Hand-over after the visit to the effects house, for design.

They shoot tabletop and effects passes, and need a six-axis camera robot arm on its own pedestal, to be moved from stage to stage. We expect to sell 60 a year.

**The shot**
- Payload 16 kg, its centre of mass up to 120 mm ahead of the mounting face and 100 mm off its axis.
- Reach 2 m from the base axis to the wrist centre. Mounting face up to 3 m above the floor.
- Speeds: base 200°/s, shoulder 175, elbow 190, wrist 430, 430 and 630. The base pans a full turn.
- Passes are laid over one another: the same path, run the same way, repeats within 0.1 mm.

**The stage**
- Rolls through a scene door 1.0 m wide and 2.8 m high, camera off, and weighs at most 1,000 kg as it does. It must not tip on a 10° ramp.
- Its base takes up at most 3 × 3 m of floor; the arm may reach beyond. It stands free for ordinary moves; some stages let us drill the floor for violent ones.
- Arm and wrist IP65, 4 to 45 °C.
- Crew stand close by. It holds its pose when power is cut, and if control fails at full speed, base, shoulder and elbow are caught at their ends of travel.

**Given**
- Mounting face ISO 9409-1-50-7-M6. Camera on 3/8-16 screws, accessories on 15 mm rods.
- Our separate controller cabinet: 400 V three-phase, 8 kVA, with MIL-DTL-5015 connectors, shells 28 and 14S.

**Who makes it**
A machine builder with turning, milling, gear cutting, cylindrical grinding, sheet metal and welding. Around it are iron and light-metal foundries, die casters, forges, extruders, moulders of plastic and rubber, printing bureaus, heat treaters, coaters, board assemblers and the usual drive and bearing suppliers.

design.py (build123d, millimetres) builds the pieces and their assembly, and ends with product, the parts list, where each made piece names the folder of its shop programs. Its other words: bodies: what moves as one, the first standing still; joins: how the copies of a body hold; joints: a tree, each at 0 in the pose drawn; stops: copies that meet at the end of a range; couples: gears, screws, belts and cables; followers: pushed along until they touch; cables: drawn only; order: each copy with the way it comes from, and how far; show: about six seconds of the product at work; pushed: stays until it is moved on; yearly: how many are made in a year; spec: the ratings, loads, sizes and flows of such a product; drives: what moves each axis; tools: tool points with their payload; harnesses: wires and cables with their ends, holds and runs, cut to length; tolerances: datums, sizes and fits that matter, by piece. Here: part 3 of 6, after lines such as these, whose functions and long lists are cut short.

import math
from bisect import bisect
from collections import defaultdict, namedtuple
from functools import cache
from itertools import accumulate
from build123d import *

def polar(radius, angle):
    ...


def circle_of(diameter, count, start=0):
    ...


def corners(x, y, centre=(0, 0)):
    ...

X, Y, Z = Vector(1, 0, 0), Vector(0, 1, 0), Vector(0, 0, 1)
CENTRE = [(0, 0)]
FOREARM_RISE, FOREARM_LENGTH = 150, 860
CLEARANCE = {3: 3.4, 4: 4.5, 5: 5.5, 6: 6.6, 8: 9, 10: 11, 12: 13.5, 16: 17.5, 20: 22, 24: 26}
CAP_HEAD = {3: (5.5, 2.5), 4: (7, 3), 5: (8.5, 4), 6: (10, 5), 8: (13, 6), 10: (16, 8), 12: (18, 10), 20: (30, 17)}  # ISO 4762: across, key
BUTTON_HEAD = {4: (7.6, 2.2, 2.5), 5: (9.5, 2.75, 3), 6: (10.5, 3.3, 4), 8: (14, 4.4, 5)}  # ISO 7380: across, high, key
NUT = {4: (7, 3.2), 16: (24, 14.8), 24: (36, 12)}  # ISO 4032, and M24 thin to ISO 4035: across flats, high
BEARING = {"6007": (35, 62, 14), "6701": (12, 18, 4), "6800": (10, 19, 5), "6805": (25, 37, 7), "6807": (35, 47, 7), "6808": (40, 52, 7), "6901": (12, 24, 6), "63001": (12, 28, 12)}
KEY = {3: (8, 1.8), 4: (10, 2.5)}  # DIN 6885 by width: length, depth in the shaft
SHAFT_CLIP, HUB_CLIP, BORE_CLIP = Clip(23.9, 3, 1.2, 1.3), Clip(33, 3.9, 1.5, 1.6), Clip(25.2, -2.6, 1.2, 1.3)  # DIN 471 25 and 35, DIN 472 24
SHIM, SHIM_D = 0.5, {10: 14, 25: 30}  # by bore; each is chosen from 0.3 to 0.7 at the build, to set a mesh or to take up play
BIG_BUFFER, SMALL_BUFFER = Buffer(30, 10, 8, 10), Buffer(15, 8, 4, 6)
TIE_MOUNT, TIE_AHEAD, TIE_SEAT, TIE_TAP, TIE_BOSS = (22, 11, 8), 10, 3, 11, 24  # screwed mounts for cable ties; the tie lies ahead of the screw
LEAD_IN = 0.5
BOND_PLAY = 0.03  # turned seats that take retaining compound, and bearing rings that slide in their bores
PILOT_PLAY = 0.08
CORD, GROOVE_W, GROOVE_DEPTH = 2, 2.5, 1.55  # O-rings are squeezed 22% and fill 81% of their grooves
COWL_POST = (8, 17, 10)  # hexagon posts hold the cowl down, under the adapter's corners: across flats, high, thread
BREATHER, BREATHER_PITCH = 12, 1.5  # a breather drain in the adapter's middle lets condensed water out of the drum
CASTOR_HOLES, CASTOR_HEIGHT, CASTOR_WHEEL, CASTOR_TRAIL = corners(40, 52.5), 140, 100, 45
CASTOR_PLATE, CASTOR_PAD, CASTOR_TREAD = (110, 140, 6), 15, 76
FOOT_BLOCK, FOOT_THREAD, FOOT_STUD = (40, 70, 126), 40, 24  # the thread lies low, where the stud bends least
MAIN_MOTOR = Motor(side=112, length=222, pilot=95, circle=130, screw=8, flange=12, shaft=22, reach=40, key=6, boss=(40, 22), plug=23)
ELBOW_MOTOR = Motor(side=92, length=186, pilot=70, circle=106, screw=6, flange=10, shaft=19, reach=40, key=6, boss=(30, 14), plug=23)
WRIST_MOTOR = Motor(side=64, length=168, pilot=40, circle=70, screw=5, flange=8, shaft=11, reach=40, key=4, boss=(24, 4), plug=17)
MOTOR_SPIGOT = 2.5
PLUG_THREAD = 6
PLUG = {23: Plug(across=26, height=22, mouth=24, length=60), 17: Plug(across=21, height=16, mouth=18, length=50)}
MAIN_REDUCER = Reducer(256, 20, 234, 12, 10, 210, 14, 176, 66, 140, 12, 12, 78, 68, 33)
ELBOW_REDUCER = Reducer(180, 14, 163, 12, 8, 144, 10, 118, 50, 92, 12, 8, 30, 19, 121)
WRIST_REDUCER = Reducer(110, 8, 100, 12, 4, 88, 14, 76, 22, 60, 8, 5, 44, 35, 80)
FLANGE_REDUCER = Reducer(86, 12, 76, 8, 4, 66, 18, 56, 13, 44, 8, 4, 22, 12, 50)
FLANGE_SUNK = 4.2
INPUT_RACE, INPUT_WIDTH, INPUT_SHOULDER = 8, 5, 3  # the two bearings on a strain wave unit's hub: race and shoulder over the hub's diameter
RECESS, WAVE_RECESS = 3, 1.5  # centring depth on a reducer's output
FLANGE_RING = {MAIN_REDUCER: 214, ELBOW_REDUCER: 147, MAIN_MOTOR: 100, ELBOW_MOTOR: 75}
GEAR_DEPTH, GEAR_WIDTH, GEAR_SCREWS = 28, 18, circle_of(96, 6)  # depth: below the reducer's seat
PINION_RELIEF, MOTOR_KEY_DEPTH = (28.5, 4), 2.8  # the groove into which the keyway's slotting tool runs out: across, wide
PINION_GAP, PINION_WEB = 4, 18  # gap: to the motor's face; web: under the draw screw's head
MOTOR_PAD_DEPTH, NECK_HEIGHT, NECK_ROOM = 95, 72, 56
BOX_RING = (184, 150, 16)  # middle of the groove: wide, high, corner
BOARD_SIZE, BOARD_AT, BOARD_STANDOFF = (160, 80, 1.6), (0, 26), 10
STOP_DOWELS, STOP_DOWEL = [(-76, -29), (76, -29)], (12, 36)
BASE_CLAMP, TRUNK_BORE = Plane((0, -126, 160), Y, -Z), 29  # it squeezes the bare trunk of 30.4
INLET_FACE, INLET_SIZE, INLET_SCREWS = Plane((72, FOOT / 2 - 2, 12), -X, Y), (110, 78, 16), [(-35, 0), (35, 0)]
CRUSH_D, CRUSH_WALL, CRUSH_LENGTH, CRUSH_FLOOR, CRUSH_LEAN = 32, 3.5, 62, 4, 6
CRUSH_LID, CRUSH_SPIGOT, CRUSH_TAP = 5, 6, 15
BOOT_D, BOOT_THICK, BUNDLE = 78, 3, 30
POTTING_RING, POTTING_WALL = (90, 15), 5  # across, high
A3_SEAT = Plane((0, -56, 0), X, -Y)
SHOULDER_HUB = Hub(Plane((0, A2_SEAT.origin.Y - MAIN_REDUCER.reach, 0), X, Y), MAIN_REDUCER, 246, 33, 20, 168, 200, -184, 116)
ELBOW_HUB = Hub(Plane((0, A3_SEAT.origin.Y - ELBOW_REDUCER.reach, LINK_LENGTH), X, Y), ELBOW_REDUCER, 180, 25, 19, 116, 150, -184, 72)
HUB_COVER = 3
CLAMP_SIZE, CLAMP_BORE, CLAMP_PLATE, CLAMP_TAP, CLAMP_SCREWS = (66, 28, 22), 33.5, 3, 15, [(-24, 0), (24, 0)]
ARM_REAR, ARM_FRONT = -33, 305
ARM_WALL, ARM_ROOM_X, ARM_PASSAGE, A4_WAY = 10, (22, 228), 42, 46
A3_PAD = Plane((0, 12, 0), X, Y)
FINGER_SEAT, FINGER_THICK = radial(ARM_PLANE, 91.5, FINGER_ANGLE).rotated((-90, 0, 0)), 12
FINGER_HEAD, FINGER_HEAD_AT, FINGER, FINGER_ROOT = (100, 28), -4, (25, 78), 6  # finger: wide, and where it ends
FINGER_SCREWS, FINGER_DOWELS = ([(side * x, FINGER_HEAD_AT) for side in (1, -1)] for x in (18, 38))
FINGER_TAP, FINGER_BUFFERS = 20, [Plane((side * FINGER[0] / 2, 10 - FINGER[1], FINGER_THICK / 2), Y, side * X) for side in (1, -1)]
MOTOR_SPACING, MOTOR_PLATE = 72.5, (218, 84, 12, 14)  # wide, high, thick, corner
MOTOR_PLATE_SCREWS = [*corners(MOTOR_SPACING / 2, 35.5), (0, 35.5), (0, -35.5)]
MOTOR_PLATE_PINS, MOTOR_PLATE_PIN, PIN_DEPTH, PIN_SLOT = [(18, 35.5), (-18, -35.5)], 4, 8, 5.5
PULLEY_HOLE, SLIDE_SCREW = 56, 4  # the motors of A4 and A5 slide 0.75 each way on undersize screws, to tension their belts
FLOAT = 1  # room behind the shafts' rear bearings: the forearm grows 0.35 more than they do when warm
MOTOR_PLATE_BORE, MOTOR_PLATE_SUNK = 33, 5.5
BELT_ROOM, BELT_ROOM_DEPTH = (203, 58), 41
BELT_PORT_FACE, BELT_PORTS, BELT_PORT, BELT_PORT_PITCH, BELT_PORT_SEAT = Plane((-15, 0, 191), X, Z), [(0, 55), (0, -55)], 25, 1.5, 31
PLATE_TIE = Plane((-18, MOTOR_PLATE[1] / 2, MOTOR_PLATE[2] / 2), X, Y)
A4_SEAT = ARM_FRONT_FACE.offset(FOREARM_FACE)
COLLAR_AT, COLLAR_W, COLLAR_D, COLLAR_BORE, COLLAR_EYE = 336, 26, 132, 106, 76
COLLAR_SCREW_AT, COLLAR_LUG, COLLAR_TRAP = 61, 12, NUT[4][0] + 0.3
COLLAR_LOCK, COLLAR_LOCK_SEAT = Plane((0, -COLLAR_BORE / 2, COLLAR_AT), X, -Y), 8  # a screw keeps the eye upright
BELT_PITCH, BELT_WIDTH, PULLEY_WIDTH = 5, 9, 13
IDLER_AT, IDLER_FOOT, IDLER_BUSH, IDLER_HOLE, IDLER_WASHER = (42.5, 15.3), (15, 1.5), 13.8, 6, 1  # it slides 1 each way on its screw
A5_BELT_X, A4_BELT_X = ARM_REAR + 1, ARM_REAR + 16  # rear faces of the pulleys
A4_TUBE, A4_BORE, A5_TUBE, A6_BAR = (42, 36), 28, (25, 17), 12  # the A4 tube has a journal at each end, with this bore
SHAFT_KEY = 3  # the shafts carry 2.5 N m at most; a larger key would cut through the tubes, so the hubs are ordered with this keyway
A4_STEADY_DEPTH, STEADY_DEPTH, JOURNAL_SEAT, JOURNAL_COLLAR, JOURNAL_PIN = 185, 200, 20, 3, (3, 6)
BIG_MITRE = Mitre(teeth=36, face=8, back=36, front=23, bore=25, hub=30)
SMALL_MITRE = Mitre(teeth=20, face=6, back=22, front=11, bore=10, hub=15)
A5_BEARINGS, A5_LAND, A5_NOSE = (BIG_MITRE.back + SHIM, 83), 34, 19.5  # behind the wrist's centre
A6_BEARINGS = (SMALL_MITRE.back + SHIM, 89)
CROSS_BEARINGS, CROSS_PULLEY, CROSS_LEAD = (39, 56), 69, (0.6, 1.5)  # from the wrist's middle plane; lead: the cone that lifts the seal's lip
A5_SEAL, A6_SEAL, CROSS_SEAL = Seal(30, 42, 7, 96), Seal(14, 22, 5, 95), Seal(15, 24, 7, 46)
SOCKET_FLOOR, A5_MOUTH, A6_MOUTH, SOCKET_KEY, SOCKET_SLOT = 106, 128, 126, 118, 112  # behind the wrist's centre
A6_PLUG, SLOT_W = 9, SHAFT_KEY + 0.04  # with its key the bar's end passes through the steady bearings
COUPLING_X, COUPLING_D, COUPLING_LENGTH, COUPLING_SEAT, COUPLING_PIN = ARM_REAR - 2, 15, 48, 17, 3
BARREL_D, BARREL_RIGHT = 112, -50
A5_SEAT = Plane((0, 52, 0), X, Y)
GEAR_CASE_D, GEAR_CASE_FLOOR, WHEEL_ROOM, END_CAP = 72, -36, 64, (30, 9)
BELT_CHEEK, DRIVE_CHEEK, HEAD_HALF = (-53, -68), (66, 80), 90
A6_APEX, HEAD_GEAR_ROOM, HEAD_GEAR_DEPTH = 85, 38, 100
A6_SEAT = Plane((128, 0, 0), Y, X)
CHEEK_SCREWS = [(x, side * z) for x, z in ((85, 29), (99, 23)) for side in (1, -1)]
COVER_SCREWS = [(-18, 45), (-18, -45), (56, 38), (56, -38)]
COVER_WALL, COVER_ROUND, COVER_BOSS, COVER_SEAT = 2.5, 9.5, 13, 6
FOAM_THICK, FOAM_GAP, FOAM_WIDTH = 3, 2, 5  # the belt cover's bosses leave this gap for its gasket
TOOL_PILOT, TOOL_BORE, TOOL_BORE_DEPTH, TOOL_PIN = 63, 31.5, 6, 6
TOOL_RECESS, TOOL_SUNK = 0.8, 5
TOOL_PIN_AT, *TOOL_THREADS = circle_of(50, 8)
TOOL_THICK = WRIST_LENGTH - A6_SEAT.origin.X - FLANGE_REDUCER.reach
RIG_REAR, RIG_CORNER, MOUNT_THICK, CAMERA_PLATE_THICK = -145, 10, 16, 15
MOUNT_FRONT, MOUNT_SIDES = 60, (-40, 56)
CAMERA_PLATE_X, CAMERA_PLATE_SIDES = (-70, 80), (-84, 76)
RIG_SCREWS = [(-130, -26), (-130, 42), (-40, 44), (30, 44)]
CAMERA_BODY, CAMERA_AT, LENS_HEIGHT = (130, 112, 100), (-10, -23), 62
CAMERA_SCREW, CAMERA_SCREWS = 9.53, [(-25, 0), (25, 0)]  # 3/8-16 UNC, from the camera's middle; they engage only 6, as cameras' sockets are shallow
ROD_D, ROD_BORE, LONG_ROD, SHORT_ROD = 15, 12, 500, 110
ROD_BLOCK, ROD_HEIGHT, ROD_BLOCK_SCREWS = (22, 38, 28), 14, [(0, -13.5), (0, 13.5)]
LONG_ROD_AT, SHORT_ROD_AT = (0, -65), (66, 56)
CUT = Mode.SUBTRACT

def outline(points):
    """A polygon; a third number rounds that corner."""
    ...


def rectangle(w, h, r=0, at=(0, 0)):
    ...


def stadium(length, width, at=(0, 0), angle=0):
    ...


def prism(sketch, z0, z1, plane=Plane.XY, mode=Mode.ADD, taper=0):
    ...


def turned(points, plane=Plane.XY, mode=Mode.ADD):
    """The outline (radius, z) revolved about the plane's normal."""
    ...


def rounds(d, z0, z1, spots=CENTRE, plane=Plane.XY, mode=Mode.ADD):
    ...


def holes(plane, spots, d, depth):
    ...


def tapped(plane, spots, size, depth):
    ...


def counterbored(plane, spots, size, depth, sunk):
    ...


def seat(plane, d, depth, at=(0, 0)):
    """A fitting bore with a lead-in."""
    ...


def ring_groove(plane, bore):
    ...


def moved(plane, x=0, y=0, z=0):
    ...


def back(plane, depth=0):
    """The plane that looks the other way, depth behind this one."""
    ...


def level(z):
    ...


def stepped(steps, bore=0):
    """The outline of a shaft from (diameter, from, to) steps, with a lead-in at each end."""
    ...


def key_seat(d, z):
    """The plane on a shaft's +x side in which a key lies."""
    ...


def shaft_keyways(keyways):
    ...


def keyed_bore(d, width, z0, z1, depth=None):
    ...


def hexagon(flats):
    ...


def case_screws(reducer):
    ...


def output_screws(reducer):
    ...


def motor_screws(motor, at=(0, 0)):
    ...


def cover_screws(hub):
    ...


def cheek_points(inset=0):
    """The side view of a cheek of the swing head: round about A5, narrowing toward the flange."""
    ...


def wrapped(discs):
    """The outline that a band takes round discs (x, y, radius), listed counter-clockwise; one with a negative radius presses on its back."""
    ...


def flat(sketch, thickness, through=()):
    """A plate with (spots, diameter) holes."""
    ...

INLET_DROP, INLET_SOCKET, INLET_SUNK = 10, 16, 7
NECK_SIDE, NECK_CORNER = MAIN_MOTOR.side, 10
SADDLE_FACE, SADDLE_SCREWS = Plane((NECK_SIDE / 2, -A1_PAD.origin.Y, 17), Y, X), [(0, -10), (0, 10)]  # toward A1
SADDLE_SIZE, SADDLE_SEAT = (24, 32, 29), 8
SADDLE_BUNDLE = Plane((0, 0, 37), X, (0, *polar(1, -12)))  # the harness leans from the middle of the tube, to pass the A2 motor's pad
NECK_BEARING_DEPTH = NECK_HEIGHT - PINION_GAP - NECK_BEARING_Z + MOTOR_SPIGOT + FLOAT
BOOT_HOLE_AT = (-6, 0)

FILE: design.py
def make_motor_neck():
    spigot = (MAIN_MOTOR.pilot - PILOT_PLAY) / 2
    with BuildPart() as neck:
        add(flat(rectangle(NECK_SIDE, NECK_SIDE, NECK_CORNER), NECK_HEIGHT, [(motor_screws(MAIN_MOTOR), CLEARANCE[8]), (CENTRE, NECK_ROOM)]))
        turned([(NECK_ROOM / 2, 0), (spigot, 0), (spigot, LEAD_IN - MOTOR_SPIGOT), (spigot - LEAD_IN, -MOTOR_SPIGOT), (NECK_ROOM / 2, -MOTOR_SPIGOT)])
        seat(level(NECK_HEIGHT), MAIN_MOTOR.pilot, MOTOR_SPIGOT + 1)
        ring_groove(level(NECK_HEIGHT), FLANGE_RING[MAIN_MOTOR])
        seat(back(level(-MOTOR_SPIGOT)), BEARING["6007"][1], NECK_BEARING_DEPTH)
        tapped(SADDLE_FACE, SADDLE_SCREWS, 4, 10)
    return neck.part


def make_cable_saddle():
    """It takes the tie that holds the harness over the cable tube."""
    width, length, height = SADDLE_SIZE
    with BuildPart() as saddle:
        prism(rectangle(width, length, 3), 0, height)
        rounds(BUNDLE, -length, length, plane=SADDLE_BUNDLE, mode=CUT)
        counterbored(level(height), SADDLE_SCREWS, 4, height, height - SADDLE_SEAT)
        prism(rectangle(3, 6, 1, (BUNDLE / 2 + 5, 0)), -width, width, Plane(SADDLE_BUNDLE.origin, SADDLE_BUNDLE.y_dir, X), CUT)
    return saddle.part


def make_cable_boot():
    """It roofs the cable tube, turns with the harness, and dams the potting. It is slit at fitting, and stopped with putty between the cables"""
    return flat(Sketch([Face(Wire.make_circle(BOOT_D / 2))]), BOOT_THICK, [([BOOT_HOLE_AT], BUNDLE)])


def make_potting_ring():
    """It is bedded in sealant on the column, before the harness is drawn through it."""
    d, high = POTTING_RING
    return make_ring(d - 2 * POTTING_WALL, d, 0, high)


POTTING_BUNDLE = Plane((-8, 0, 9), Y, Z).rotated((0, -12, 0))


def make_potting():
    """The braid ends below it, and the twelve cables are spread, so that the resin closes round each jacket. They are drawn as one bundle"""
    d, high = POTTING_RING
    with BuildPart() as resin:
        rounds(d - 2 * POTTING_WALL, 0.1, high - 1)  # it runs round the boot's rim, down to the column's crown
        rounds(BOOT_D, 0, BOOT_THICK, mode=CUT)
        rounds(BUNDLE + 0.4, -high, high, plane=POTTING_BUNDLE, mode=CUT)
    return resin.part


# ---- Crash stops

CRUSH_BORE = CRUSH_D - 2 * CRUSH_WALL
CRUSH_LID_STEPS = [(CRUSH_BORE - BOND_PLAY, -CRUSH_SPIGOT, 0), (CRUSH_D, 0, CRUSH_LID)]


def make_crush_cup():
    """Its screw is reached through the lid's thread."""
    with BuildPart() as cup:
        rounds(CRUSH_D, 0, CRUSH_LENGTH)
        seat(level(CRUSH_LENGTH), CRUSH_BORE, CRUSH_LENGTH - CRUSH_FLOOR)
        rounds(CLEARANCE[8], 0, CRUSH_FLOOR, mode=CUT)
    return cup.part


def make_crush_lid():
    with BuildPart() as lid:
        turned(stepped(CRUSH_LID_STEPS, BIG_BUFFER.stud))
    return lid.part


def finger_outline():
    (length, width), (finger, end) = FINGER_HEAD, FINGER
    near, far = FINGER_HEAD_AT + width / 2, FINGER_HEAD_AT - width / 2
    half = [(finger / 2, -end, 2), (finger / 2, far, FINGER_ROOT), (length / 2, far, 6), (length / 2, near, 6)]
    return outline([*half, *[(-x, y, r) for x, y, r in half[::-1]]])


def make_stop_finger():
    with BuildPart() as finger:
        add(flat(finger_outline(), FINGER_THICK, [(FINGER_SCREWS, CLEARANCE[8]), (FINGER_DOWELS, STOP_DOWEL[0])]))
        for side in FINGER_BUFFERS:
            tapped(side, CENTRE, SMALL_BUFFER.stud, SMALL_BUFFER.length + 2)
    return finger.part


# ---- Link and arm fittings


def hub_cover(hub):
    return flat(Sketch([Face(Wire.make_circle(hub.boss / 2 - 1))]), HUB_COVER, [(cover_screws(hub), CLEARANCE[5])])


def make_shoulder_cover():
    return hub_cover(SHOULDER_HUB)


def make_elbow_cover():
    return hub_cover(ELBOW_HUB)


def clamp_half(bore):
    length, width, height = CLAMP_SIZE
    with BuildPart() as half:
        add(flat(rectangle(length, width, 6), height, [(CLAMP_SCREWS, CLEARANCE[6])]))
        r = bore / 2
        turned([(0, -width / 2), (r + 2, -width / 2), (r, 4 - width / 2), (r, width / 2 - 4), (r + 2, width / 2), (0, width / 2)], Plane((0, 0, height), X, Y), CUT)
    return half.part


def make_clamp_half():
    return clamp_half(CLAMP_BORE)


def make_trunk_clamp_half():
    return clamp_half(TRUNK_BORE)


def make_clamp_plate():
    return flat(rectangle(*CLAMP_SIZE[:2], 6), CLAMP_PLATE, [(CLAMP_SCREWS, CLEARANCE[6])])


def collar_half(eye):
    """Half of the collar behind the wrist; the upper one carries the eye for the camera's loom."""
    with BuildPart() as half:
        turned([(COLLAR_BORE / 2, -COLLAR_W / 2), (COLLAR_D / 2, -COLLAR_W / 2, 4), (COLLAR_D / 2, COLLAR_W / 2, 4), (COLLAR_BORE / 2, COLLAR_W / 2)], Plane.YZ)
        for side in (1, -1):
            prism(rectangle(COLLAR_W - 8, 13, 4, (0, side * (COLLAR_SCREW_AT + 1.5))), 0, COLLAR_LUG)
        if eye:
            prism(rectangle(34, 32, 12, (0, COLLAR_EYE - 2)), -COLLAR_W, COLLAR_W / 2 - 4, Plane.YZ)
            rounds(16, -COLLAR_W, COLLAR_W, [(0, COLLAR_EYE)], Plane.YZ, CUT)
        prism(rectangle(200, 200), 0.5, -100, mode=CUT)
        spots = [(0, side * COLLAR_SCREW_AT) for side in (1, -1)]
        if eye:
            counterbored(level(60), spots, 4, 60, 60 - COLLAR_LUG)
        else:
            holes(level(60), spots, CLEARANCE[4], 60)
            counterbored(level(COLLAR_D / 2), CENTRE, 5, COLLAR_D / 2, (COLLAR_D - COLLAR_BORE) / 2 - COLLAR_LOCK_SEAT)
            for side, spot in zip((1, -1), spots):  # each nut's trap is open to the outside
                prism(Pos(*spot) * Rot(0, 0, 90) * hexagon(COLLAR_TRAP), COLLAR_LUG, 60, mode=CUT)
                prism(rectangle(COLLAR_TRAP, COLLAR_LUG, at=(0, side * (COLLAR_SCREW_AT + COLLAR_LUG / 2))), COLLAR_LUG, 60, mode=CUT)
    return half.part


def make_collar_top():
    return collar_half(True)


def make_collar_bottom():
    return collar_half(False)


WRIST_MOTORS = {"A4": (MOTOR_SPACING, 0), "A5": (-MOTOR_SPACING, 0), "A6": (0, 0)}
BELTED_MOTORS = [WRIST_MOTORS[name] for name in ("A4", "A5")]
PIN_SLOT_FACE = Plane(MOTOR_PLATE_PINS[1], MOTOR_PLATE_PINS[0], -Z)


def make_motor_plate():
    w, h, t, r = MOTOR_PLATE
    _, outer, width = BEARING["6805"]
    with BuildPart() as plate:
        add(flat(rectangle(w, h, r), t, [(BELTED_MOTORS, PULLEY_HOLE), (CENTRE, MOTOR_PLATE_BORE)]))
        counterbored(level(t), MOTOR_PLATE_SCREWS, 5, t, MOTOR_PLATE_SUNK)
        seat(level(t), WRIST_MOTOR.pilot, MOTOR_SPIGOT + 0.5)
        holes(level(t), motor_screws(WRIST_MOTOR), WRIST_MOTOR.screw, t)
        holes(level(t), [p for at in BELTED_MOTORS for p in motor_screws(WRIST_MOTOR, at)], SLIDE_SCREW, t)
        seat(back(Plane.XY), outer, width + FLOAT / 2)
        rounds(MOTOR_PLATE_PIN, 0, PIN_DEPTH, MOTOR_PLATE_PINS[:1], mode=CUT)
        prism(stadium(PIN_SLOT, MOTOR_PLATE_PIN), -PIN_DEPTH, 0, PIN_SLOT_FACE, CUT)  # points at the first pin
        tapped(PLATE_TIE, CENTRE, 4, TIE_TAP)
    return plate.part


# ---- Wrist shafts. Each is (steps, bore, keyways), along z from its rear end.

Shaft = namedtuple("Shaft", "steps bore keyways")
A4_BEARING_X = ARM_REAR + BELT_ROOM_DEPTH
WAVE_SEAT = {WRIST_REDUCER: 24, FLANGE_REDUCER: 17}  # how far a stub shaft enters the unit's hub, which its shoulder meets
A4_HUB_X, A4_HUB = A4_SEAT.origin.X - WRIST_REDUCER.pilot, WRIST_REDUCER.pilot + WRIST_REDUCER.reach - 2
A4_TUBE_X, A4_TUBE_END, STEADY_BORE = ARM_ROOM_X[0] + 6, A4_HUB_X - JOURNAL_COLLAR, BEARING["6805"][1]
A4_LENGTH, A4_SHOULDER, A4_COLLAR = A4_TUBE_END - A4_TUBE_X, A4_BEARING_X + BEARING["6807"][2] - A4_BELT_X, A4_TUBE_X - A4_BELT_X
A4_REAR_JOURNAL = Shaft([(35, 0, A4_SHOULDER), (38, A4_SHOULDER, A4_COLLAR - JOURNAL_COLLAR), (A4_TUBE[0], A4_COLLAR - JOURNAL_COLLAR, A4_COLLAR), (STEADY_BORE, A4_COLLAR, A4_COLLAR + JOURNAL_SEAT)],
                        A4_BORE, [(35, PULLEY_WIDTH / 2)])
A4_FRONT_JOURNAL = Shaft([(STEADY_BORE, -JOURNAL_COLLAR - JOURNAL_SEAT, -JOURNAL_COLLAR), (A4_TUBE[0], -JOURNAL_COLLAR, 0), (35, 0, A4_HUB + 4)], A4_BORE, [(35, A4_HUB / 2)])  # z = 0: the hub's rear
A4_PINS = [Plane((0, 0, z), X, Y) for z in (JOURNAL_SEAT / 2, A4_LENGTH - JOURNAL_SEAT / 2)]
REAR_JOURNAL_PIN, FRONT_JOURNAL_PIN = (Plane((0, 0, z), X, Y) for z in (A4_COLLAR + JOURNAL_SEAT / 2, -JOURNAL_COLLAR - JOURNAL_SEAT / 2))
A5_START, A6_START, PLUG_END = ARM_REAR - BEARING["6805"][2], COUPLING_X + COUPLING_LENGTH - COUPLING_SEAT, FOREARM_LENGTH - SOCKET_FLOOR - FLOAT / 2
A5_LENGTH, A6_LENGTH, A6_SHOULDER = PLUG_END - A5_START, PLUG_END - A6_START, FOREARM_LENGTH - A6_MOUTH - 2 - A6_START
A5_SHAFT = Shaft([(A5_TUBE[0], 0, A5_LENGTH)], A5_TUBE[1], [(A5_TUBE[0], A5_BELT_X - A5_START + PULLEY_WIDTH / 2), (A5_TUBE[0], FOREARM_LENGTH - SOCKET_KEY - A5_START)])
A6_SHAFT = Shaft([(WRIST_MOTOR.shaft, 0, COUPLING_SEAT), (A6_BAR - BOND_PLAY, COUPLING_SEAT, A6_SHOULDER), (A6_PLUG, A6_SHOULDER, A6_LENGTH)], 0, [(A6_PLUG, FOREARM_LENGTH - SOCKET_KEY - A6_START)])
# The input shafts: z = 0 is the wrist's centre
MITRE_KEY, A5_CLIP = (SMALL_MITRE.front + SMALL_MITRE.back) / 2, SHIM - BIG_MITRE.front
A5_SHOULDER, A6_COLLAR = -A5_BEARINGS[1] - BEARING["6805"][2], -A6_BEARINGS[1] - BEARING["6800"][2]
A5_INPUT = Shaft([(A5_SEAL.bore, -A5_MOUTH, A5_SHOULDER), (BIG_MITRE.bore, A5_SHOULDER, -A5_NOSE)], A5_TUBE[1], [(BIG_MITRE.bore, 4.5 - BIG_MITRE.back)])
A6_INPUT = Shaft([(A6_SEAL.bore, -A6_MOUTH, A6_COLLAR), (SMALL_MITRE.bore, A6_COLLAR, -SMALL_MITRE.front)], 0, [(SMALL_MITRE.bore, -MITRE_KEY)])
A5_BORES = [(A5_TUBE[0], -A5_MOUTH, -SOCKET_FLOOR), (A6_SEAL.outer, -SOCKET_FLOOR, -A6_SEAL.at), (BEARING["6800"][1], -A6_SEAL.at, -A6_BEARINGS[1])]  # from behind
A6_BEARING_DEPTH = A6_BEARINGS[0] + BEARING["6800"][2] - A5_NOSE


def stub(gear, reducer, seat_z):
    """A shaft that carries a mitre gear on the hub of a strain wave unit, whose seat lies seat_z from the apex."""
    collar, hub, length = gear.back + SHIM, seat_z - reducer.pilot, WAVE_SEAT[reducer]
    return Shaft([(gear.bore, gear.front, collar), (reducer.bore + 3, collar, hub), (reducer.bore, hub, hub + length)], 0,
                 [(gear.bore, (gear.front + gear.back) / 2), (reducer.bore, hub + length / 2)])


A5_STUB, A6_STUB = stub(BIG_MITRE, WRIST_REDUCER, A5_SEAT.origin.Y), stub(SMALL_MITRE, FLANGE_REDUCER, A6_SEAT.origin.X - A6_APEX)
CROSS_SHAFT = Shaft([(10, SMALL_MITRE.front, A6_BEARINGS[0]), (12, A6_BEARINGS[0], CROSS_BEARINGS[0] + 6), (CROSS_SEAL.bore, CROSS_BEARINGS[0] + 6, CROSS_BEARINGS[1]),
                     (12, CROSS_BEARINGS[1], CROSS_PULLEY), (10, CROSS_PULLEY, CROSS_PULLEY + PULLEY_WIDTH)], 0, [(10, MITRE_KEY), (10, CROSS_PULLEY + PULLEY_WIDTH / 2)])
A6_PIN, COUPLING_PIN_AT = (Plane((0, 0, z - COUPLING_SEAT / 2), X, Y) for z in (COUPLING_SEAT, COUPLING_LENGTH))
A6_SLOT, A6_SLOT_W, A6_SLOT_DEPTH = 31, WRIST_MOTOR.key + 0.06, 3.5  # DIN 6885, sliding fit D10


def seats(spec):
    """A shaft's steps: all but the thickest, which is its shoulder, are bonded seats."""
    thickest = max(d for d, _, _ in spec.steps) if len(spec.steps) > 2 else 0
    return [(d - BOND_PLAY * (d != thickest), z0, z1) for d, z0, z1 in spec.steps]


def shaft(spec):
    with BuildPart() as bar:
        turned(stepped(seats(spec), spec.bore))
        shaft_keyways(spec.keyways)
    return bar.part


def clip_groove(clip, z):
    turned(rectangle(2, clip.slot, at=(clip.groove / 2 + 1, z + clip.slot / 2)), mode=CUT)


def pin_holes(*planes):
    for plane in planes:
        rounds(JOURNAL_PIN[0], -A4_TUBE[0], A4_TUBE[0], plane=plane, mode=CUT)


def socket_slot(d, bore, mouth):
    """The slot in which a plugged shaft's key slides."""
    prism(stadium(2 * (mouth - SOCKET_SLOT), SLOT_W), (bore - d) / 2 - 0.5, 1, key_seat(d, -mouth), CUT)


def make_a4_shaft():
    with BuildPart() as tube:
        add(make_ring(A4_TUBE[1], A4_TUBE[0], 0, A4_LENGTH))
        seat(back(Plane.XY), STEADY_BORE, JOURNAL_SEAT + 1)
        seat(level(A4_LENGTH), STEADY_BORE, A4_STEADY_DEPTH)
        pin_holes(*A4_PINS)
    return tube.part


def make_a4_rear_journal():
    with BuildPart() as journal:
        add(shaft(A4_REAR_JOURNAL))
        pin_holes(REAR_JOURNAL_PIN)
    return journal.part


def make_a4_front_journal():
    with BuildPart() as journal:
        add(shaft(A4_FRONT_JOURNAL))
        pin_holes(FRONT_JOURNAL_PIN)
        clip_groove(HUB_CLIP, A4_HUB)
    return journal.part


def make_a5_shaft():
    with BuildPart() as tube:
        add(shaft(A5_SHAFT))
        for end in (back(Plane.XY), level(A5_LENGTH)):
            holes(end, CENTRE, BEARING["6701"][1], STEADY_DEPTH)
    return tube.part


def make_a5_input_shaft():
    with BuildPart() as sleeve:
        add(shaft(A5_INPUT))
        for d, mouth, floor in A5_BORES:
            seat(back(level(mouth)), d, floor - mouth)
        seat(level(-A5_NOSE), BEARING["6800"][1], A6_BEARING_DEPTH)
        clip_groove(SHAFT_CLIP, A5_CLIP)
        socket_slot(A5_SEAL.bore, A5_TUBE[0], A5_MOUTH)
    return sleeve.part


def make_a6_input_shaft():
    with BuildPart() as bar:
        add(shaft(A6_INPUT))
        seat(back(level(-A6_MOUTH)), A6_PLUG, A6_MOUTH - SOCKET_FLOOR)
        socket_slot(A6_SEAL.bore, A6_PLUG, A6_MOUTH)
    return bar.part


def make_a6_shaft():
    with BuildPart() as bar:
        add(shaft(A6_SHAFT))
        rounds(COUPLING_PIN, -A6_BAR, A6_BAR, plane=A6_PIN, mode=CUT)
    return bar.part

def make_a6_coupling():
    """It is pinned to the A6 shaft; the motor's keyed shaft slides in it."""
    with BuildPart() as sleeve:
        turned(stepped([(COUPLING_D, 0, COUPLING_LENGTH)], WRIST_MOTOR.shaft))
        prism(stadium(2 * A6_SLOT, A6_SLOT_W), -A6_SLOT_DEPTH, 1, key_seat(COUPLING_D, 0), CUT)
        rounds(COUPLING_PIN, -COUPLING_D, COUPLING_D, plane=COUPLING_PIN_AT, mode=CUT)
    return sleeve.part


def make_a5_stub_shaft():
    return shaft(A5_STUB)


def make_a6_stub_shaft():
    return shaft(A6_STUB)


def make_cross_shaft():
    (rise, run), r, end = CROSS_LEAD, CROSS_SEAL.bore / 2, CROSS_BEARINGS[1]
    with BuildPart() as bar:
        add(shaft(CROSS_SHAFT))
        turned([(r - rise, end), (r + rise, end - 2 * run), (r + rise, end)], mode=CUT)
    return bar.part


# ---- Swing head

CHEEK_THICK = DRIVE_CHEEK[1] - DRIVE_CHEEK[0]
CHEEK_POCKET = A5_SEAT.origin.Y + WRIST_REDUCER.reach - DRIVE_CHEEK[0]
CHEEK_SPIGOT, CHEEK_SUNK = 3, 6


def make_drive_cheek():
    top, r = level(CHEEK_THICK), (HEAD_GEAR_ROOM - PILOT_PLAY) / 2
    with BuildPart() as cheek:
        prism(wrapped(cheek_points()), 0, CHEEK_THICK)
        turned([(0, 0), (r, 0), (r, LEAD_IN - CHEEK_SPIGOT), (r - LEAD_IN, -CHEEK_SPIGOT), (0, -CHEEK_SPIGOT)], moved(Plane.XY, A6_APEX))
        holes(back(Plane.XY), CENTRE, WRIST_REDUCER.body + 2, CHEEK_POCKET - WAVE_RECESS)
        seat(back(level(CHEEK_POCKET - WAVE_RECESS)), WRIST_REDUCER.output, WAVE_RECESS)
        holes(top, output_screws(WRIST_REDUCER), CLEARANCE[5], CHEEK_THICK)
        counterbored(top, CHEEK_SCREWS, 6, CHEEK_THICK, CHEEK_SUNK)
        holes(top, COVER_SCREWS, 4, CHEEK_THICK)
    return cheek.part


def cheek_cover(height, gap=0):
    """gap: what its rim leaves open when its bosses are seated."""
    with BuildPart() as cover:
        prism(wrapped(cheek_points()), gap, height)
        fillet(cover.edges().group_by(Axis.Z)[-1], COVER_ROUND)
        with BuildPart(mode=CUT) as room:
            prism(wrapped(cheek_points(COVER_WALL)), 0, height - COVER_WALL)
            fillet(room.edges().group_by(Axis.Z)[-1], COVER_ROUND - COVER_WALL)
            rounds(COVER_BOSS, 0, height, COVER_SCREWS, mode=CUT)
        if gap:
            rounds(COVER_BOSS, 0, gap, COVER_SCREWS)
        counterbored(level(height), COVER_SCREWS, 4, height, height - COVER_SEAT)
    return cover.part


def make_belt_cover():
    return cheek_cover(HEAD_HALF + BELT_CHEEK[1], FOAM_GAP)


def make_cheek_cover():
    return cheek_cover(HEAD_HALF - DRIVE_CHEEK[1])


def make_belt_gasket():
    with BuildPart() as gasket:
        add(flat(wrapped(cheek_points()), FOAM_THICK, [(COVER_SCREWS, COVER_BOSS)]))
        prism(wrapped(cheek_points(FOAM_WIDTH)), 0, FOAM_THICK, mode=CUT)
    return gasket.part


IDLER_STEPS = [(IDLER_FOOT[0], 0, IDLER_FOOT[1]), (BEARING["63001"][0] - BOND_PLAY, IDLER_FOOT[1], IDLER_BUSH)]


def make_idler_bush():
    (foot, _, shoulder), (d, _, end) = IDLER_STEPS
    with BuildPart() as bush:
        turned([(0, 0), (foot / 2, 0), (foot / 2, shoulder), (d / 2, shoulder), (d / 2, end - LEAD_IN), (d / 2 - LEAD_IN, end), (0, end)])
        holes(level(end), CENTRE, IDLER_HOLE, end)
    return bush.part


def make_wrist_cap():
    """It fills the mouth of the gear case, flush with the barrel, and is bedded in silicone on the end cap."""
    with BuildPart() as cap:
        turned(stepped([(GEAR_CASE_D - 0.5, sum(END_CAP), BARREL_D / 2 + 1)]))
        rounds(BARREL_D, -BARREL_D / 2, BARREL_D / 2, plane=Plane.YZ, mode=Mode.INTERSECT)
    return cap.part


def make_tool_flange():
    with BuildPart() as flange:
        turned(stepped([(TOOL_PILOT, -TOOL_THICK - TOOL_RECESS, 0)]))
        holes(back(level(-TOOL_THICK - TOOL_RECESS)), CENTRE, FLANGE_REDUCER.output, TOOL_RECESS)
        seat(Plane.XY, TOOL_BORE, TOOL_BORE_DEPTH)
        holes(Plane.XY, TOOL_THREADS, 6, TOOL_THICK + 1)
        holes(Plane.XY, [TOOL_PIN_AT], TOOL_PIN, TOOL_THICK + 1)
        counterbored(Plane.XY, output_screws(FLANGE_REDUCER), 4, TOOL_THICK, TOOL_SUNK)
    return flange.part


# ---- Camera rig

MOUNT_SCREWS = TOOL_THREADS[::2]
CAMERA_BOLTS = [(CAMERA_AT[0] + x, CAMERA_AT[1] + y) for x, y in CAMERA_SCREWS]
LONG_ROD_SCREWS, SHORT_ROD_SCREWS = ([(x + u, y + v) for u, v in ROD_BLOCK_SCREWS] for x, y in (LONG_ROD_AT, SHORT_ROD_AT))
MOUNT_SPIGOT, MOUNT_SUNK = 4, 7
CAMERA_BOLT_HOLE, CAMERA_SCREW_ROOM, CAMERA_SCREW_SUNK = 10, 18, 9
ROD_PLAY, ROD_BLOCK_SUNK = 0.05, 4.5


def mount_outline():
    right, left = MOUNT_SIDES
    return outline([(x, y, RIG_CORNER) for x, y in [(RIG_REAR, right), (MOUNT_FRONT, right), (MOUNT_FRONT, left), (RIG_REAR, left)]])


def camera_plate_outline():
    (right, left), (step, front), (wide_right, wide_left) = MOUNT_SIDES, CAMERA_PLATE_X, CAMERA_PLATE_SIDES
    points = [(RIG_REAR, right), (step - 30, right), (step, wide_right), (front, wide_right), (front, wide_left), (step, wide_left), (step - 30, left), (RIG_REAR, left)]
    return outline([(*p, RIG_CORNER) for p in points])


def make_mount_plate():
    r = (TOOL_BORE - PILOT_PLAY) / 2
    with BuildPart() as plate:
        add(flat(mount_outline(), MOUNT_THICK, [(RIG_SCREWS, 6), ([TOOL_PIN_AT], TOOL_PIN)]))
        turned([(0, 0), (r, 0), (r, LEAD_IN - MOUNT_SPIGOT), (r - LEAD_IN, -MOUNT_SPIGOT), (0, -MOUNT_SPIGOT)])
        counterbored(level(MOUNT_THICK), MOUNT_SCREWS, 6, MOUNT_THICK, MOUNT_SUNK)
    return plate.part


def make_camera_plate():
    with BuildPart() as plate:
        add(flat(camera_plate_outline(), CAMERA_PLATE_THICK, [(RIG_SCREWS, CLEARANCE[6]), (CAMERA_BOLTS, CAMERA_BOLT_HOLE), (LONG_ROD_SCREWS + SHORT_ROD_SCREWS, 4)]))
        rounds(CAMERA_SCREW_ROOM, 0, CAMERA_SCREW_SUNK, CAMERA_BOLTS, mode=CUT)
    return plate.part


def rod_block_outline():
    return rectangle(*ROD_BLOCK[:2], 3)


def make_rod_block():
    length, _, height = ROD_BLOCK
    with BuildPart() as block:
        prism(rod_block_outline(), 0, height)
        rounds(ROD_D + ROD_PLAY, -length, length, [(0, ROD_HEIGHT)], Plane.YZ, CUT)
        counterbored(level(height), ROD_BLOCK_SCREWS, 4, height, ROD_BLOCK_SUNK)
        holes(level(height), CENTRE, 5, height - ROD_HEIGHT)
    return block.part


ROD_BREAK = 0.3  # inside and out


def rod(length):
    with BuildPart() as tube:
        rounds(ROD_D, 0, length)
        rounds(ROD_BORE, 0, length, mode=CUT)
        chamfer(tube.edges().filter_by(GeomType.CIRCLE), ROD_BREAK)
    return tube.part


def make_long_rod():
    return rod(LONG_ROD)


def make_short_rod():
    return rod(SHORT_ROD)


# ---- Bought parts


@cache
def make_cap_screw(size, length):
    across, key = CAP_HEAD[size]
    with BuildPart() as screw:
        turned([(0, -length), (size / 2, -length), (size / 2, 0), (across / 2, 0), (across / 2, 0.9 * size), (across / 2 - 0.1 * size, size), (0, size)])
        prism(hexagon(key), 0.45 * size, size, mode=CUT)
    return screw.part


@cache
def make_button_screw(size, length):
    across, high, key = BUTTON_HEAD[size]
    with BuildPart() as screw:
        turned([(0, -length), (size / 2, -length), (size / 2, 0), (across / 2, 0), (across / 2, 0.25 * high), (0.35 * across, high), (0, high)])
        prism(hexagon(key), 0.3 * high, high, mode=CUT)
    return screw.part


def make_set_screw():
    with BuildPart() as screw:
        turned(stepped([(8, -12, 0)]))
        prism(hexagon(4), -4.5, 0, mode=CUT)
    return screw.part


def make_nut(size):
    return flat(hexagon(NUT[size][0]), NUT[size][1], [(CENTRE, size)])


def make_lock_nut():
    with BuildPart() as nut:
        add(make_nut(4))
        add(make_ring(4, 6.6, NUT[4][1], 5))
    return nut.part


def make_o_ring(bore):
    with BuildPart() as ring:
        Torus((bore + CORD) / 2, CORD / 2)
    return ring.part


def make_box_ring():
    path = rectangle(*BOX_RING).wire()
    with BuildPart() as ring:
        with BuildSketch(Plane(path @ 0, z_dir=path % 0)):
            Circle(CORD / 2)
        sweep(path=path)
    return ring.part


@cache
def make_ring(bore, outer, z0, z1):
    """Washers, pins, rods, bearing rings, seals: anything that is a plain ring or cylinder."""
    with BuildPart() as ring:
        rounds(outer, z0, z1)
        if bore:
            rounds(bore, z0, z1, mode=CUT)
    return ring.part


def make_bearing_ring(size, inner):
    bore, outer, width = BEARING[size]
    middle = (bore + outer) / 2
    return make_ring(bore, middle - 0.1, 0, width) if inner else make_ring(middle, outer - BOND_PLAY, 0, width)


def make_lip_seal(bore, outer, width):
    """Its open side is z = 0; lip and rim are drawn as they are before they are squeezed."""
    r, rim = bore / 2, outer / 2 + 0.1
    with BuildPart() as seal:
        turned([(r + 0.4, 0), (r + 2, 0), (r + 2.5, width - 2), (rim - 1.5, width - 2), (rim - 1.5, 0), (rim, 0), (rim, width), (r + 0.6, width), (r - 0.4, 1.5)])
    return seal.part


def make_end_cap():
    r, t = (GEAR_CASE_D + 0.1) / 2, END_CAP[1]  # its rubber skin is squeezed in the bore
    with BuildPart() as cap:
        turned([(0, t - 2), (r - 2, t - 2), (r - 2, 0), (r, 0), (r, t, 1), (0, t)])
    return cap.part


def make_key():
    length, depth = KEY[SHAFT_KEY]
    with BuildPart() as key:
        prism(stadium(length, SHAFT_KEY), -depth, SHAFT_KEY - depth)
    return key.part


def make_circlip(clip):
    """A ring of negative width points inward. Its lugs are left out"""
    with BuildPart() as ring:
        add(make_ring(*sorted((clip.groove, clip.groove + 2 * clip.ring)), 0, clip.thick))
        prism(rectangle(5, clip.groove, at=(0, -clip.groove / 2)), 0, clip.thick, mode=CUT)
    return ring.part


def make_oil_plug():
    with BuildPart() as plug:
        turned([(0, -12), (6, -12), (6, 0), (8.5, 0), (8.5, 3), (0, 3)])
        prism(hexagon(6), -4, 3, mode=CUT)
    return plug.part


def make_port_plug(port):
    with BuildPart() as plug:
        turned(stepped([(port.d, -port.length, 0)]))
        prism(hexagon(port.key), -port.length / 2, 0, mode=CUT)
    return plug.part


BELT_PLUG_THREAD = 8


def make_belt_plug():
    with BuildPart() as plug:
        turned([(0, -BELT_PLUG_THREAD), (BELT_PORT / 2, -BELT_PLUG_THREAD), (BELT_PORT / 2, 0), (14.5, 0), (14.5, 3, 1), (0, 3)])
        prism(hexagon(8), -3, 3, mode=CUT)
    return plug.part


def make_buffer(size):
    with BuildPart() as buffer:
        turned([(0, -size.length), (size.stud / 2, -size.length), (size.stud / 2, 0), (size.d / 2, 0), (size.d / 2, size.high, 0.1 * size.d), (0, size.high)])
    return buffer.part


def make_loom_eye():
    with BuildPart() as eye:
        turned([(0, -9), (3, -9), (3, 0), (9, 0), (7, 6), (0, 6)])
        with Locations(Plane((0, 0, 17), X, Y)):
            Torus(11, 3.5)
    return eye.part


def make_standoff():
    with BuildPart() as post:
        prism(hexagon(5.5), 0, BOARD_STANDOFF)
        rounds(3, -5, 0)
        holes(level(BOARD_STANDOFF), CENTRE, 3, 7)
    return post.part


def make_cowl_post():
    flats, high, thread = COWL_POST
    with BuildPart() as post:
        prism(hexagon(flats), 0, high)
        rounds(5, -thread, 0)
    return post.part


def make_tie_mount():
    length, width, height = TIE_MOUNT
    with BuildPart() as mount:
        prism(rectangle(length, width, 1.5, (TIE_AHEAD / 2, 0)), 0, height)
        counterbored(level(height), CENTRE, 4, height, height - TIE_SEAT)
        prism(rectangle(5.5, 2, at=(TIE_AHEAD, height / 2)), -width, width, Plane.XZ, CUT)
    return mount.part


def make_breather():
    """Its membrane is left out"""
    with BuildPart() as plug:
        prism(hexagon(17), 0, 8)
        rounds(BREATHER, -10, 0)
        rounds(5, -10, 4, mode=CUT)
    return plug.part


EARTH_SEAT = 3


def make_earth_stud():
    """The ring terminal lies between its collar and its lock washer."""
    with BuildPart() as stud:
        rounds(5, -5, 12)
        prism(hexagon(8), 0, EARTH_SEAT)
        rounds(10, EARTH_SEAT + 1, EARTH_SEAT + 2)
        prism(hexagon(8), EARTH_SEAT + 2, EARTH_SEAT + 6)
    return stud.part


def make_castor_fork():
    """Its swivel and its brake pedal are drawn fixed"""
    axle, (length, width, thick), side = CASTOR_WHEEL / 2 - CASTOR_HEIGHT, CASTOR_PLATE, CASTOR_TREAD / 2 + 0.3
    with BuildPart() as fork:
        add(Pos(0, 0, -thick) * flat(rectangle(length, width, 10), thick, [(CASTOR_HOLES, CLEARANCE[10])]))
        rounds(100, -26, -thick)
        for y in (-side - 4, side):
            prism(outline([(-26, -26), (CASTOR_TRAIL - 10, axle - 12, 10), (CASTOR_TRAIL + 14, axle - 12, 10), (CASTOR_TRAIL + 14, axle + 20), (26, -26)]), y, y + 4, Plane.XZ)
        prism(outline([(40, -22), (95, -26), (125, -40), (123, -44), (94, -30), (40, -26)]), -20, 20, Plane.XZ)
        rounds(12, -side - 4, side + 4, [(CASTOR_TRAIL, axle)], Plane.XZ)
    return fork.part


def make_castor_wheel():
    """The twin wheels are drawn as one"""
    r, w = CASTOR_WHEEL / 2, CASTOR_TREAD / 2
    half = [(6.1, w), (14, w), (16, w - 10), (36, w - 10), (38, w - 1), (r, w - 1, 5), (r, 2, 5), (14, 2)]
    with BuildPart() as wheel:
        turned([*[(x, -z, *rest) for x, z, *rest in half], *half[::-1]])
    return wheel.part


FOOT_BASE, FOOT_ANCHORS, FOOT_TOP, FOOT_HEXAGON = 160, [(0, 60), (0, -60)], 148, (18, 28)


def make_levelling_foot():
    r = FOOT_STUD / 2
    with BuildPart() as foot:
        turned([(0, 0), (FOOT_BASE / 2, 0), (FOOT_BASE / 2, 8), (42, 8), (18, FOOT_HEXAGON[0]), (r, FOOT_HEXAGON[0]), (r, FOOT_TOP), (0, FOOT_TOP)])
        prism(hexagon(30), *FOOT_HEXAGON)
        rounds(CLEARANCE[12], 0, 8, FOOT_ANCHORS, mode=CUT)
    return foot.part


def make_ball_head():
    """The mini ball head with its clamp, on the front of the cowl."""
    with BuildPart() as head:
        turned([(0, 0), (15, 0), (15, 24, 5), (0, 24)])
        holes(back(Plane.XY), CENTRE, 6, 10)
        turned([(0, -40), (13, -40, 6), (13, -20, 4), (7, -16), (7, 20), (10, 22), (10, 46), (5, 48), (5, 66), (0, 66)], Plane((0, 0, 18), Y, X))
        turned([(0, -24), (6, -24, 2), (5, 10), (11, 12), (11, 26, 3), (0, 26)], Plane((56, 0, 18), X, Vector(0, -1, 0.6)))
    return head.part


def make_panel_socket(shell):
    """A flanged circular socket; its rear stands through the plate."""
    rear, front = shell.rear / 2, shell.thread / 2
    with BuildPart() as socket:
        add(flat(rectangle(shell.flange, shell.flange, 4), 3, [(corners(shell.pitch / 2, shell.pitch / 2), shell.screw_hole)]))
        turned([(0, -14), (rear, -14), (rear, 3), (front, 3), (front, 24), (front - 2, 24), (front - 2, 10), (0, 10)])
    return socket.part


def make_inlet_plug():
    with BuildPart() as plug:
        turned([(0, -INLET_SIZE[2]), (INLET_SOCKET / 2, -INLET_SIZE[2]), (INLET_SOCKET / 2, 0), (13, 0), (13, 6), (11, 6), (11, 14), (14, 14), (14, 36, 2), (10, 38), (9, 66, 2), (0, 66)])
    return plug.part


# Servo motors: the flange is z = 0, the shaft points up. Stations along the case are shares of its length.
STATOR, REAR_SHIELD, BRAKE, CAP_START, RESOLVER = (0.15, 0.62), (0.65, 0.72), (0.73, 0.83), 0.84, (0.88, 0.97)


def along(motor, shares):
    return [-motor.length * s for s in shares]


def motor_section(motor):
    s, (c, _) = motor.side / 2, polar(motor.circle / 2, 45)
    notch = c - CAP_HEAD[motor.screw][0] / 2 - 1  # flutes along the corners let the screws pass
    return outline([(i * x, j * y, 1.5) for i, j in corners(1, 1) for x, y in [(s, notch - 3), (notch + 1, notch - 1), (notch - 1, notch + 1), (notch - 3, s)][::i * j]])


def motor_room(motor):
    return round(0.8 * motor.side)


def motor_bearing_size(motor):
    return motor.shaft + 3, 2 * motor.shaft + 6, round(0.05 * motor.length)


def make_motor_case(motor):
    bore, outer, width = motor_bearing_size(motor)
    with BuildPart() as case:
        add(Pos(0, 0, -motor.flange) * flat(rectangle(motor.side, motor.side, 0.08 * motor.side), motor.flange, [(motor_screws(motor), CLEARANCE[motor.screw])]))
        prism(motor_section(motor), -motor.flange, -CAP_START * motor.length)
        turned(stepped([(motor.pilot - PILOT_PLAY, -1, MOTOR_SPIGOT)]))
        rounds(motor_room(motor), -width - 4, -motor.length * REAR_SHIELD[0], mode=CUT)
        rounds(motor_room(motor), *along(motor, (REAR_SHIELD[1], 1)), mode=CUT)
        rounds(outer, -4, -motor.length, mode=CUT)
        rounds(bore + 0.4, -4, MOTOR_SPIGOT, mode=CUT)
    return case.part


def make_motor_cap(motor):
    start, end = along(motor, (CAP_START, 1))
    with BuildPart() as cap:
        if motor is ELBOW_MOTOR:
            turned([(0, start), (motor.side / 2, start), (motor.side / 2, end + 2, 7), (0, end - 4)])
        else:
            prism(motor_section(motor), start, end)
        turned([(0, end + 1), (motor.boss[0] / 2, end + 1), (motor.boss[0] / 2 - 1, end - motor.boss[1], 3), (0, end - motor.boss[1])])
        rounds(motor_room(motor) - 8, start, -RESOLVER[1] * motor.length, mode=CUT)
    return cap.part


def make_motor_stator(motor):
    (top, low), r, gap = along(motor, STATOR), motor_room(motor) / 2, 0.29 * motor.side
    with BuildPart() as stator:
        turned([(gap, top - 6), (gap + 2, top - 6), (gap + 2, top + 2, 1), (r - 2, top + 2, 1), (r - 2, top - 6), (r, top - 6),
                (r, low + 6), (r - 2, low + 6), (r - 2, low - 2, 1), (gap + 2, low - 2, 1), (gap + 2, low + 6), (gap, low + 6)])
    return stator.part


def make_motor_rotor(motor):
    (top, low), journal = along(motor, STATOR), motor_bearing_size(motor)[0] - 0.06
    with BuildPart() as rotor:
        turned(stepped([(journal, -RESOLVER[1] * motor.length + 1, low + 6), (0.58 * motor.side - 1, low + 6, top - 6), (journal, top - 6, 0.5), (motor.shaft - BOND_PLAY, 0.5, motor.reach)]))
        prism(stadium(24, motor.key - 0.04), -3, 0.38 * motor.key, key_seat(motor.shaft, motor.reach - 15.5))
        if motor is MAIN_MOTOR:
            holes(level(motor.reach), CENTRE, 8, 19)
    return rotor.part


def make_motor_bearing(motor):
    bore, outer, width = motor_bearing_size(motor)
    return make_ring(bore, outer, -width, 0)


def make_motor_brake(motor):
    return make_ring(motor_bearing_size(motor)[0] + 1, motor_room(motor), *along(motor, BRAKE))


def make_motor_resolver(motor):
    return make_ring(motor_bearing_size(motor)[0] + 0.6, 0.47 * motor.side, *along(motor, RESOLVER))


def make_motor_socket(size):
    """An angled socket that stands on z = 0 and opens toward +x."""
    plug = PLUG[size]
    r = plug.across / 2 - 2
    with BuildPart() as socket:
        turned([(0, 0), (r + 1, 0), (r + 1, 3), (r - 0.5, 3), (r - 0.5, plug.height), (0, plug.height)])
        turned([(0, -r), (r, -r, 0.7 * r), (r, plug.mouth), (0, plug.mouth)], Plane((0, 0, plug.height), Y, X))
    return socket.part


def make_motor_plug(size):
    r, length = PLUG[size].across / 2, PLUG[size].length
    with BuildPart() as plug:
        turned([(0, 0), (r - 2, 0), (r - 2, -PLUG_THREAD), (r, -PLUG_THREAD), (r, 0.35 * length), (r - 2, 0.37 * length), (r - 2, 0.75 * length), (0, 0.75 * length)])
        prism(hexagon(2 * r - 6), 0.75 * length, 0.9 * length)
        rounds(2 * r - 9, 0.9 * length, length)
    return plug.part


# Reducers. The lobes of the cycloid discs are drawn just clear of the pins
RING_PINS = 34


def cycloid_sizes(reducer):
    """Radius of the pin circle, pin radius, radius of the cranks' circle, and the z at which the rear carrier plate ends and the front one begins."""
    return reducer.body / 2 - 0.04 * reducer.body, 0.015 * reducer.body, 0.3 * reducer.body, 4, reducer.reach - 2 * reducer.out_screw


def make_pin_ring(reducer):
    pins, pin, _, low, high = cycloid_sizes(reducer)
    with BuildPart() as ring:
        turned(stepped([(reducer.body - PILOT_PLAY, -reducer.pilot, 0), (reducer.flange, 0, reducer.thick), (reducer.body, reducer.thick, reducer.reach - 4)], 2 * pins))
        holes(level(reducer.thick), case_screws(reducer), CLEARANCE[reducer.screw], reducer.thick)
        rounds(2 * pin, low + 1, high - 1, circle_of(2 * pins, RING_PINS))
    return ring.part


def make_carrier(reducer):
    _, _, cranks, low, high = cycloid_sizes(reducer)
    with BuildPart() as carrier:
        rounds(reducer.output, -reducer.pilot, low)
        turned(stepped([(reducer.output - PILOT_PLAY, high, reducer.reach)]))
        rounds(0.15 * reducer.body, low, high, circle_of(2 * cranks, 3))
        rounds(0.1 * reducer.body, -reducer.pilot, high + 4, circle_of(2 * cranks, 3, 60), mode=CUT)
        rounds(reducer.hub + 0.1, -reducer.pilot, reducer.reach if reducer is MAIN_REDUCER else high + 4, mode=CUT)
        rounds(reducer.hub + 10.1, -10.05, 0.05, mode=CUT)
        holes(level(reducer.reach), output_screws(reducer), reducer.out_screw, 1.6 * reducer.out_screw)
    return carrier.part


def make_cycloid_disc(reducer):
    pins, pin, cranks, low, high = cycloid_sizes(reducer)
    lobes = RING_PINS - 1
    with BuildPart() as disc:
        with BuildSketch():
            with BuildLine():
                for k in range(2 * lobes):
                    mean = pins - 1.5 * pin - 0.2
                    ThreePointArc(*[polar(mean + lift * pin / 2 * (-1) ** k, 180 * (k + part) / lobes) for part, lift in ((0, 0), (0.5, 1), (1, 0))])
            make_face()
        extrude(amount=(high - low) / 2 - 1.5)
        rounds(0.15 * reducer.body + 4, 0, high, circle_of(2 * cranks, 3), mode=CUT)
        rounds(0.1 * reducer.body, 0, high, circle_of(2 * cranks, 3, 60), mode=CUT)
        rounds(reducer.hub + 6, 0, high, mode=CUT)
    return disc.part


def make_crank(reducer):
    _, _, cranks, _, high = cycloid_sizes(reducer)
    with BuildPart() as crank:
        rounds(0.1 * reducer.body, -reducer.pilot - 1, high + 4)
        rounds(min(2 * cranks - reducer.hub - 1, 0.26 * reducer.body), -reducer.pilot - 7, -reducer.pilot - 1)  # its spur wheel
    return crank.part


def main_bearing_width(reducer):
    """The front bearing fills the pin ring from the discs to the lip seal, which ends flush with the ring."""
    return reducer.reach - 4 - 0.3 * reducer.thick - cycloid_sizes(reducer)[4]


def make_main_bearing(reducer):
    return make_ring(reducer.output + 0.1, 2 * cycloid_sizes(reducer)[0], 0, main_bearing_width(reducer))


def make_output_seal(reducer):
    return make_ring(reducer.output, 2 * cycloid_sizes(reducer)[0], 0, 0.3 * reducer.thick)


ELBOW_INPUT_END = A3_SEAT.origin.Y - A3_PAD.origin.Y + PINION_GAP


def make_reducer_input(reducer):
    with BuildPart() as hub:
        if reducer is MAIN_REDUCER:
            turned(stepped([(reducer.hub - PILOT_PLAY, -GEAR_DEPTH - 8, -GEAR_DEPTH), (108, -GEAR_DEPTH, 6 - GEAR_DEPTH), (reducer.hub, 6 - GEAR_DEPTH, 40)], reducer.bore))
            rounds(6, -GEAR_DEPTH, 6 - GEAR_DEPTH, GEAR_SCREWS, mode=CUT)
            turned([(reducer.hub / 2, -10), (reducer.hub / 2 + 5, -10), (reducer.hub / 2 + 5, 0), (reducer.hub / 2, 0)])  # its bearing
        elif reducer is ELBOW_REDUCER:
            turned(stepped([(reducer.hub, ELBOW_INPUT_END, 20)]))
            keyed_bore(reducer.bore, ELBOW_MOTOR.key, ELBOW_INPUT_END, ELBOW_INPUT_END + ELBOW_MOTOR.reach, MOTOR_KEY_DEPTH)
        else:
            rear, front = input_bearings(reducer)
            inner = rear + INPUT_WIDTH
            turned(stepped([(reducer.hub, rear, inner), (reducer.hub + INPUT_SHOULDER, inner, front), (reducer.hub, front, front + INPUT_WIDTH)]))
            rounds(wave_cup(reducer) - 1.6, inner + 1, inner + 8)  # the wave generator
            keyed_bore(reducer.bore, SHAFT_KEY, rear, reducer.reach)
    return hub.part


def wave_cup(reducer):
    return reducer.output - 12


def input_bearings(reducer):
    """Where they begin: the rear one lies in the case, the front one in the output."""
    return -reducer.pilot, reducer.reach - 2 - INPUT_WIDTH


def make_input_bearing(reducer):
    return make_ring(reducer.hub + 0.04, reducer.hub + INPUT_RACE, 0, INPUT_WIDTH)


def make_circular_spline(reducer):
    cup = wave_cup(reducer) / 2
    with BuildPart() as ring:
        turned(stepped([(reducer.body - PILOT_PLAY, -reducer.pilot, 0), (reducer.flange, 0, reducer.thick),
                        *[(reducer.body, reducer.thick, reducer.reach - 2)] * (reducer is WRIST_REDUCER)], reducer.hub + INPUT_RACE))
        rounds(2 * cup + 0.4, INPUT_WIDTH - reducer.pilot, 1, mode=CUT)
        add(make_ring(2 * cup - 4, 2 * cup + 0.4, 1 - reducer.pilot, 0), mode=CUT)
        rounds(reducer.output + 0.4, 0.5, reducer.reach, mode=CUT)
        rounds(reducer.output + 8, 0.5, 8.5, mode=CUT)
        if reducer is WRIST_REDUCER:
            holes(level(reducer.thick), case_screws(reducer), 4.8, reducer.thick)  # ISO 273, coarse
        else:
            counterbored(level(reducer.thick), case_screws(reducer), reducer.screw, reducer.thick, FLANGE_SUNK)
    return ring.part


def make_flexspline(reducer):
    cup = wave_cup(reducer) / 2
    with BuildPart() as output:
        turned(stepped([(2 * cup, 1.5 - reducer.pilot, 1), (reducer.output - PILOT_PLAY, 1, reducer.reach)], reducer.hub + INPUT_SHOULDER + 0.4))
        rounds(2 * cup - 1.2, -reducer.pilot, 1, mode=CUT)
        rounds(reducer.hub + INPUT_RACE, input_bearings(reducer)[1], reducer.reach, mode=CUT)
        holes(level(reducer.reach), output_screws(reducer), reducer.out_screw, 2.5 * reducer.out_screw)
    return output.part


def make_roller_bearing(reducer):
    return make_ring(reducer.output + 0.04, reducer.output + 8, 0.5, 8.5)
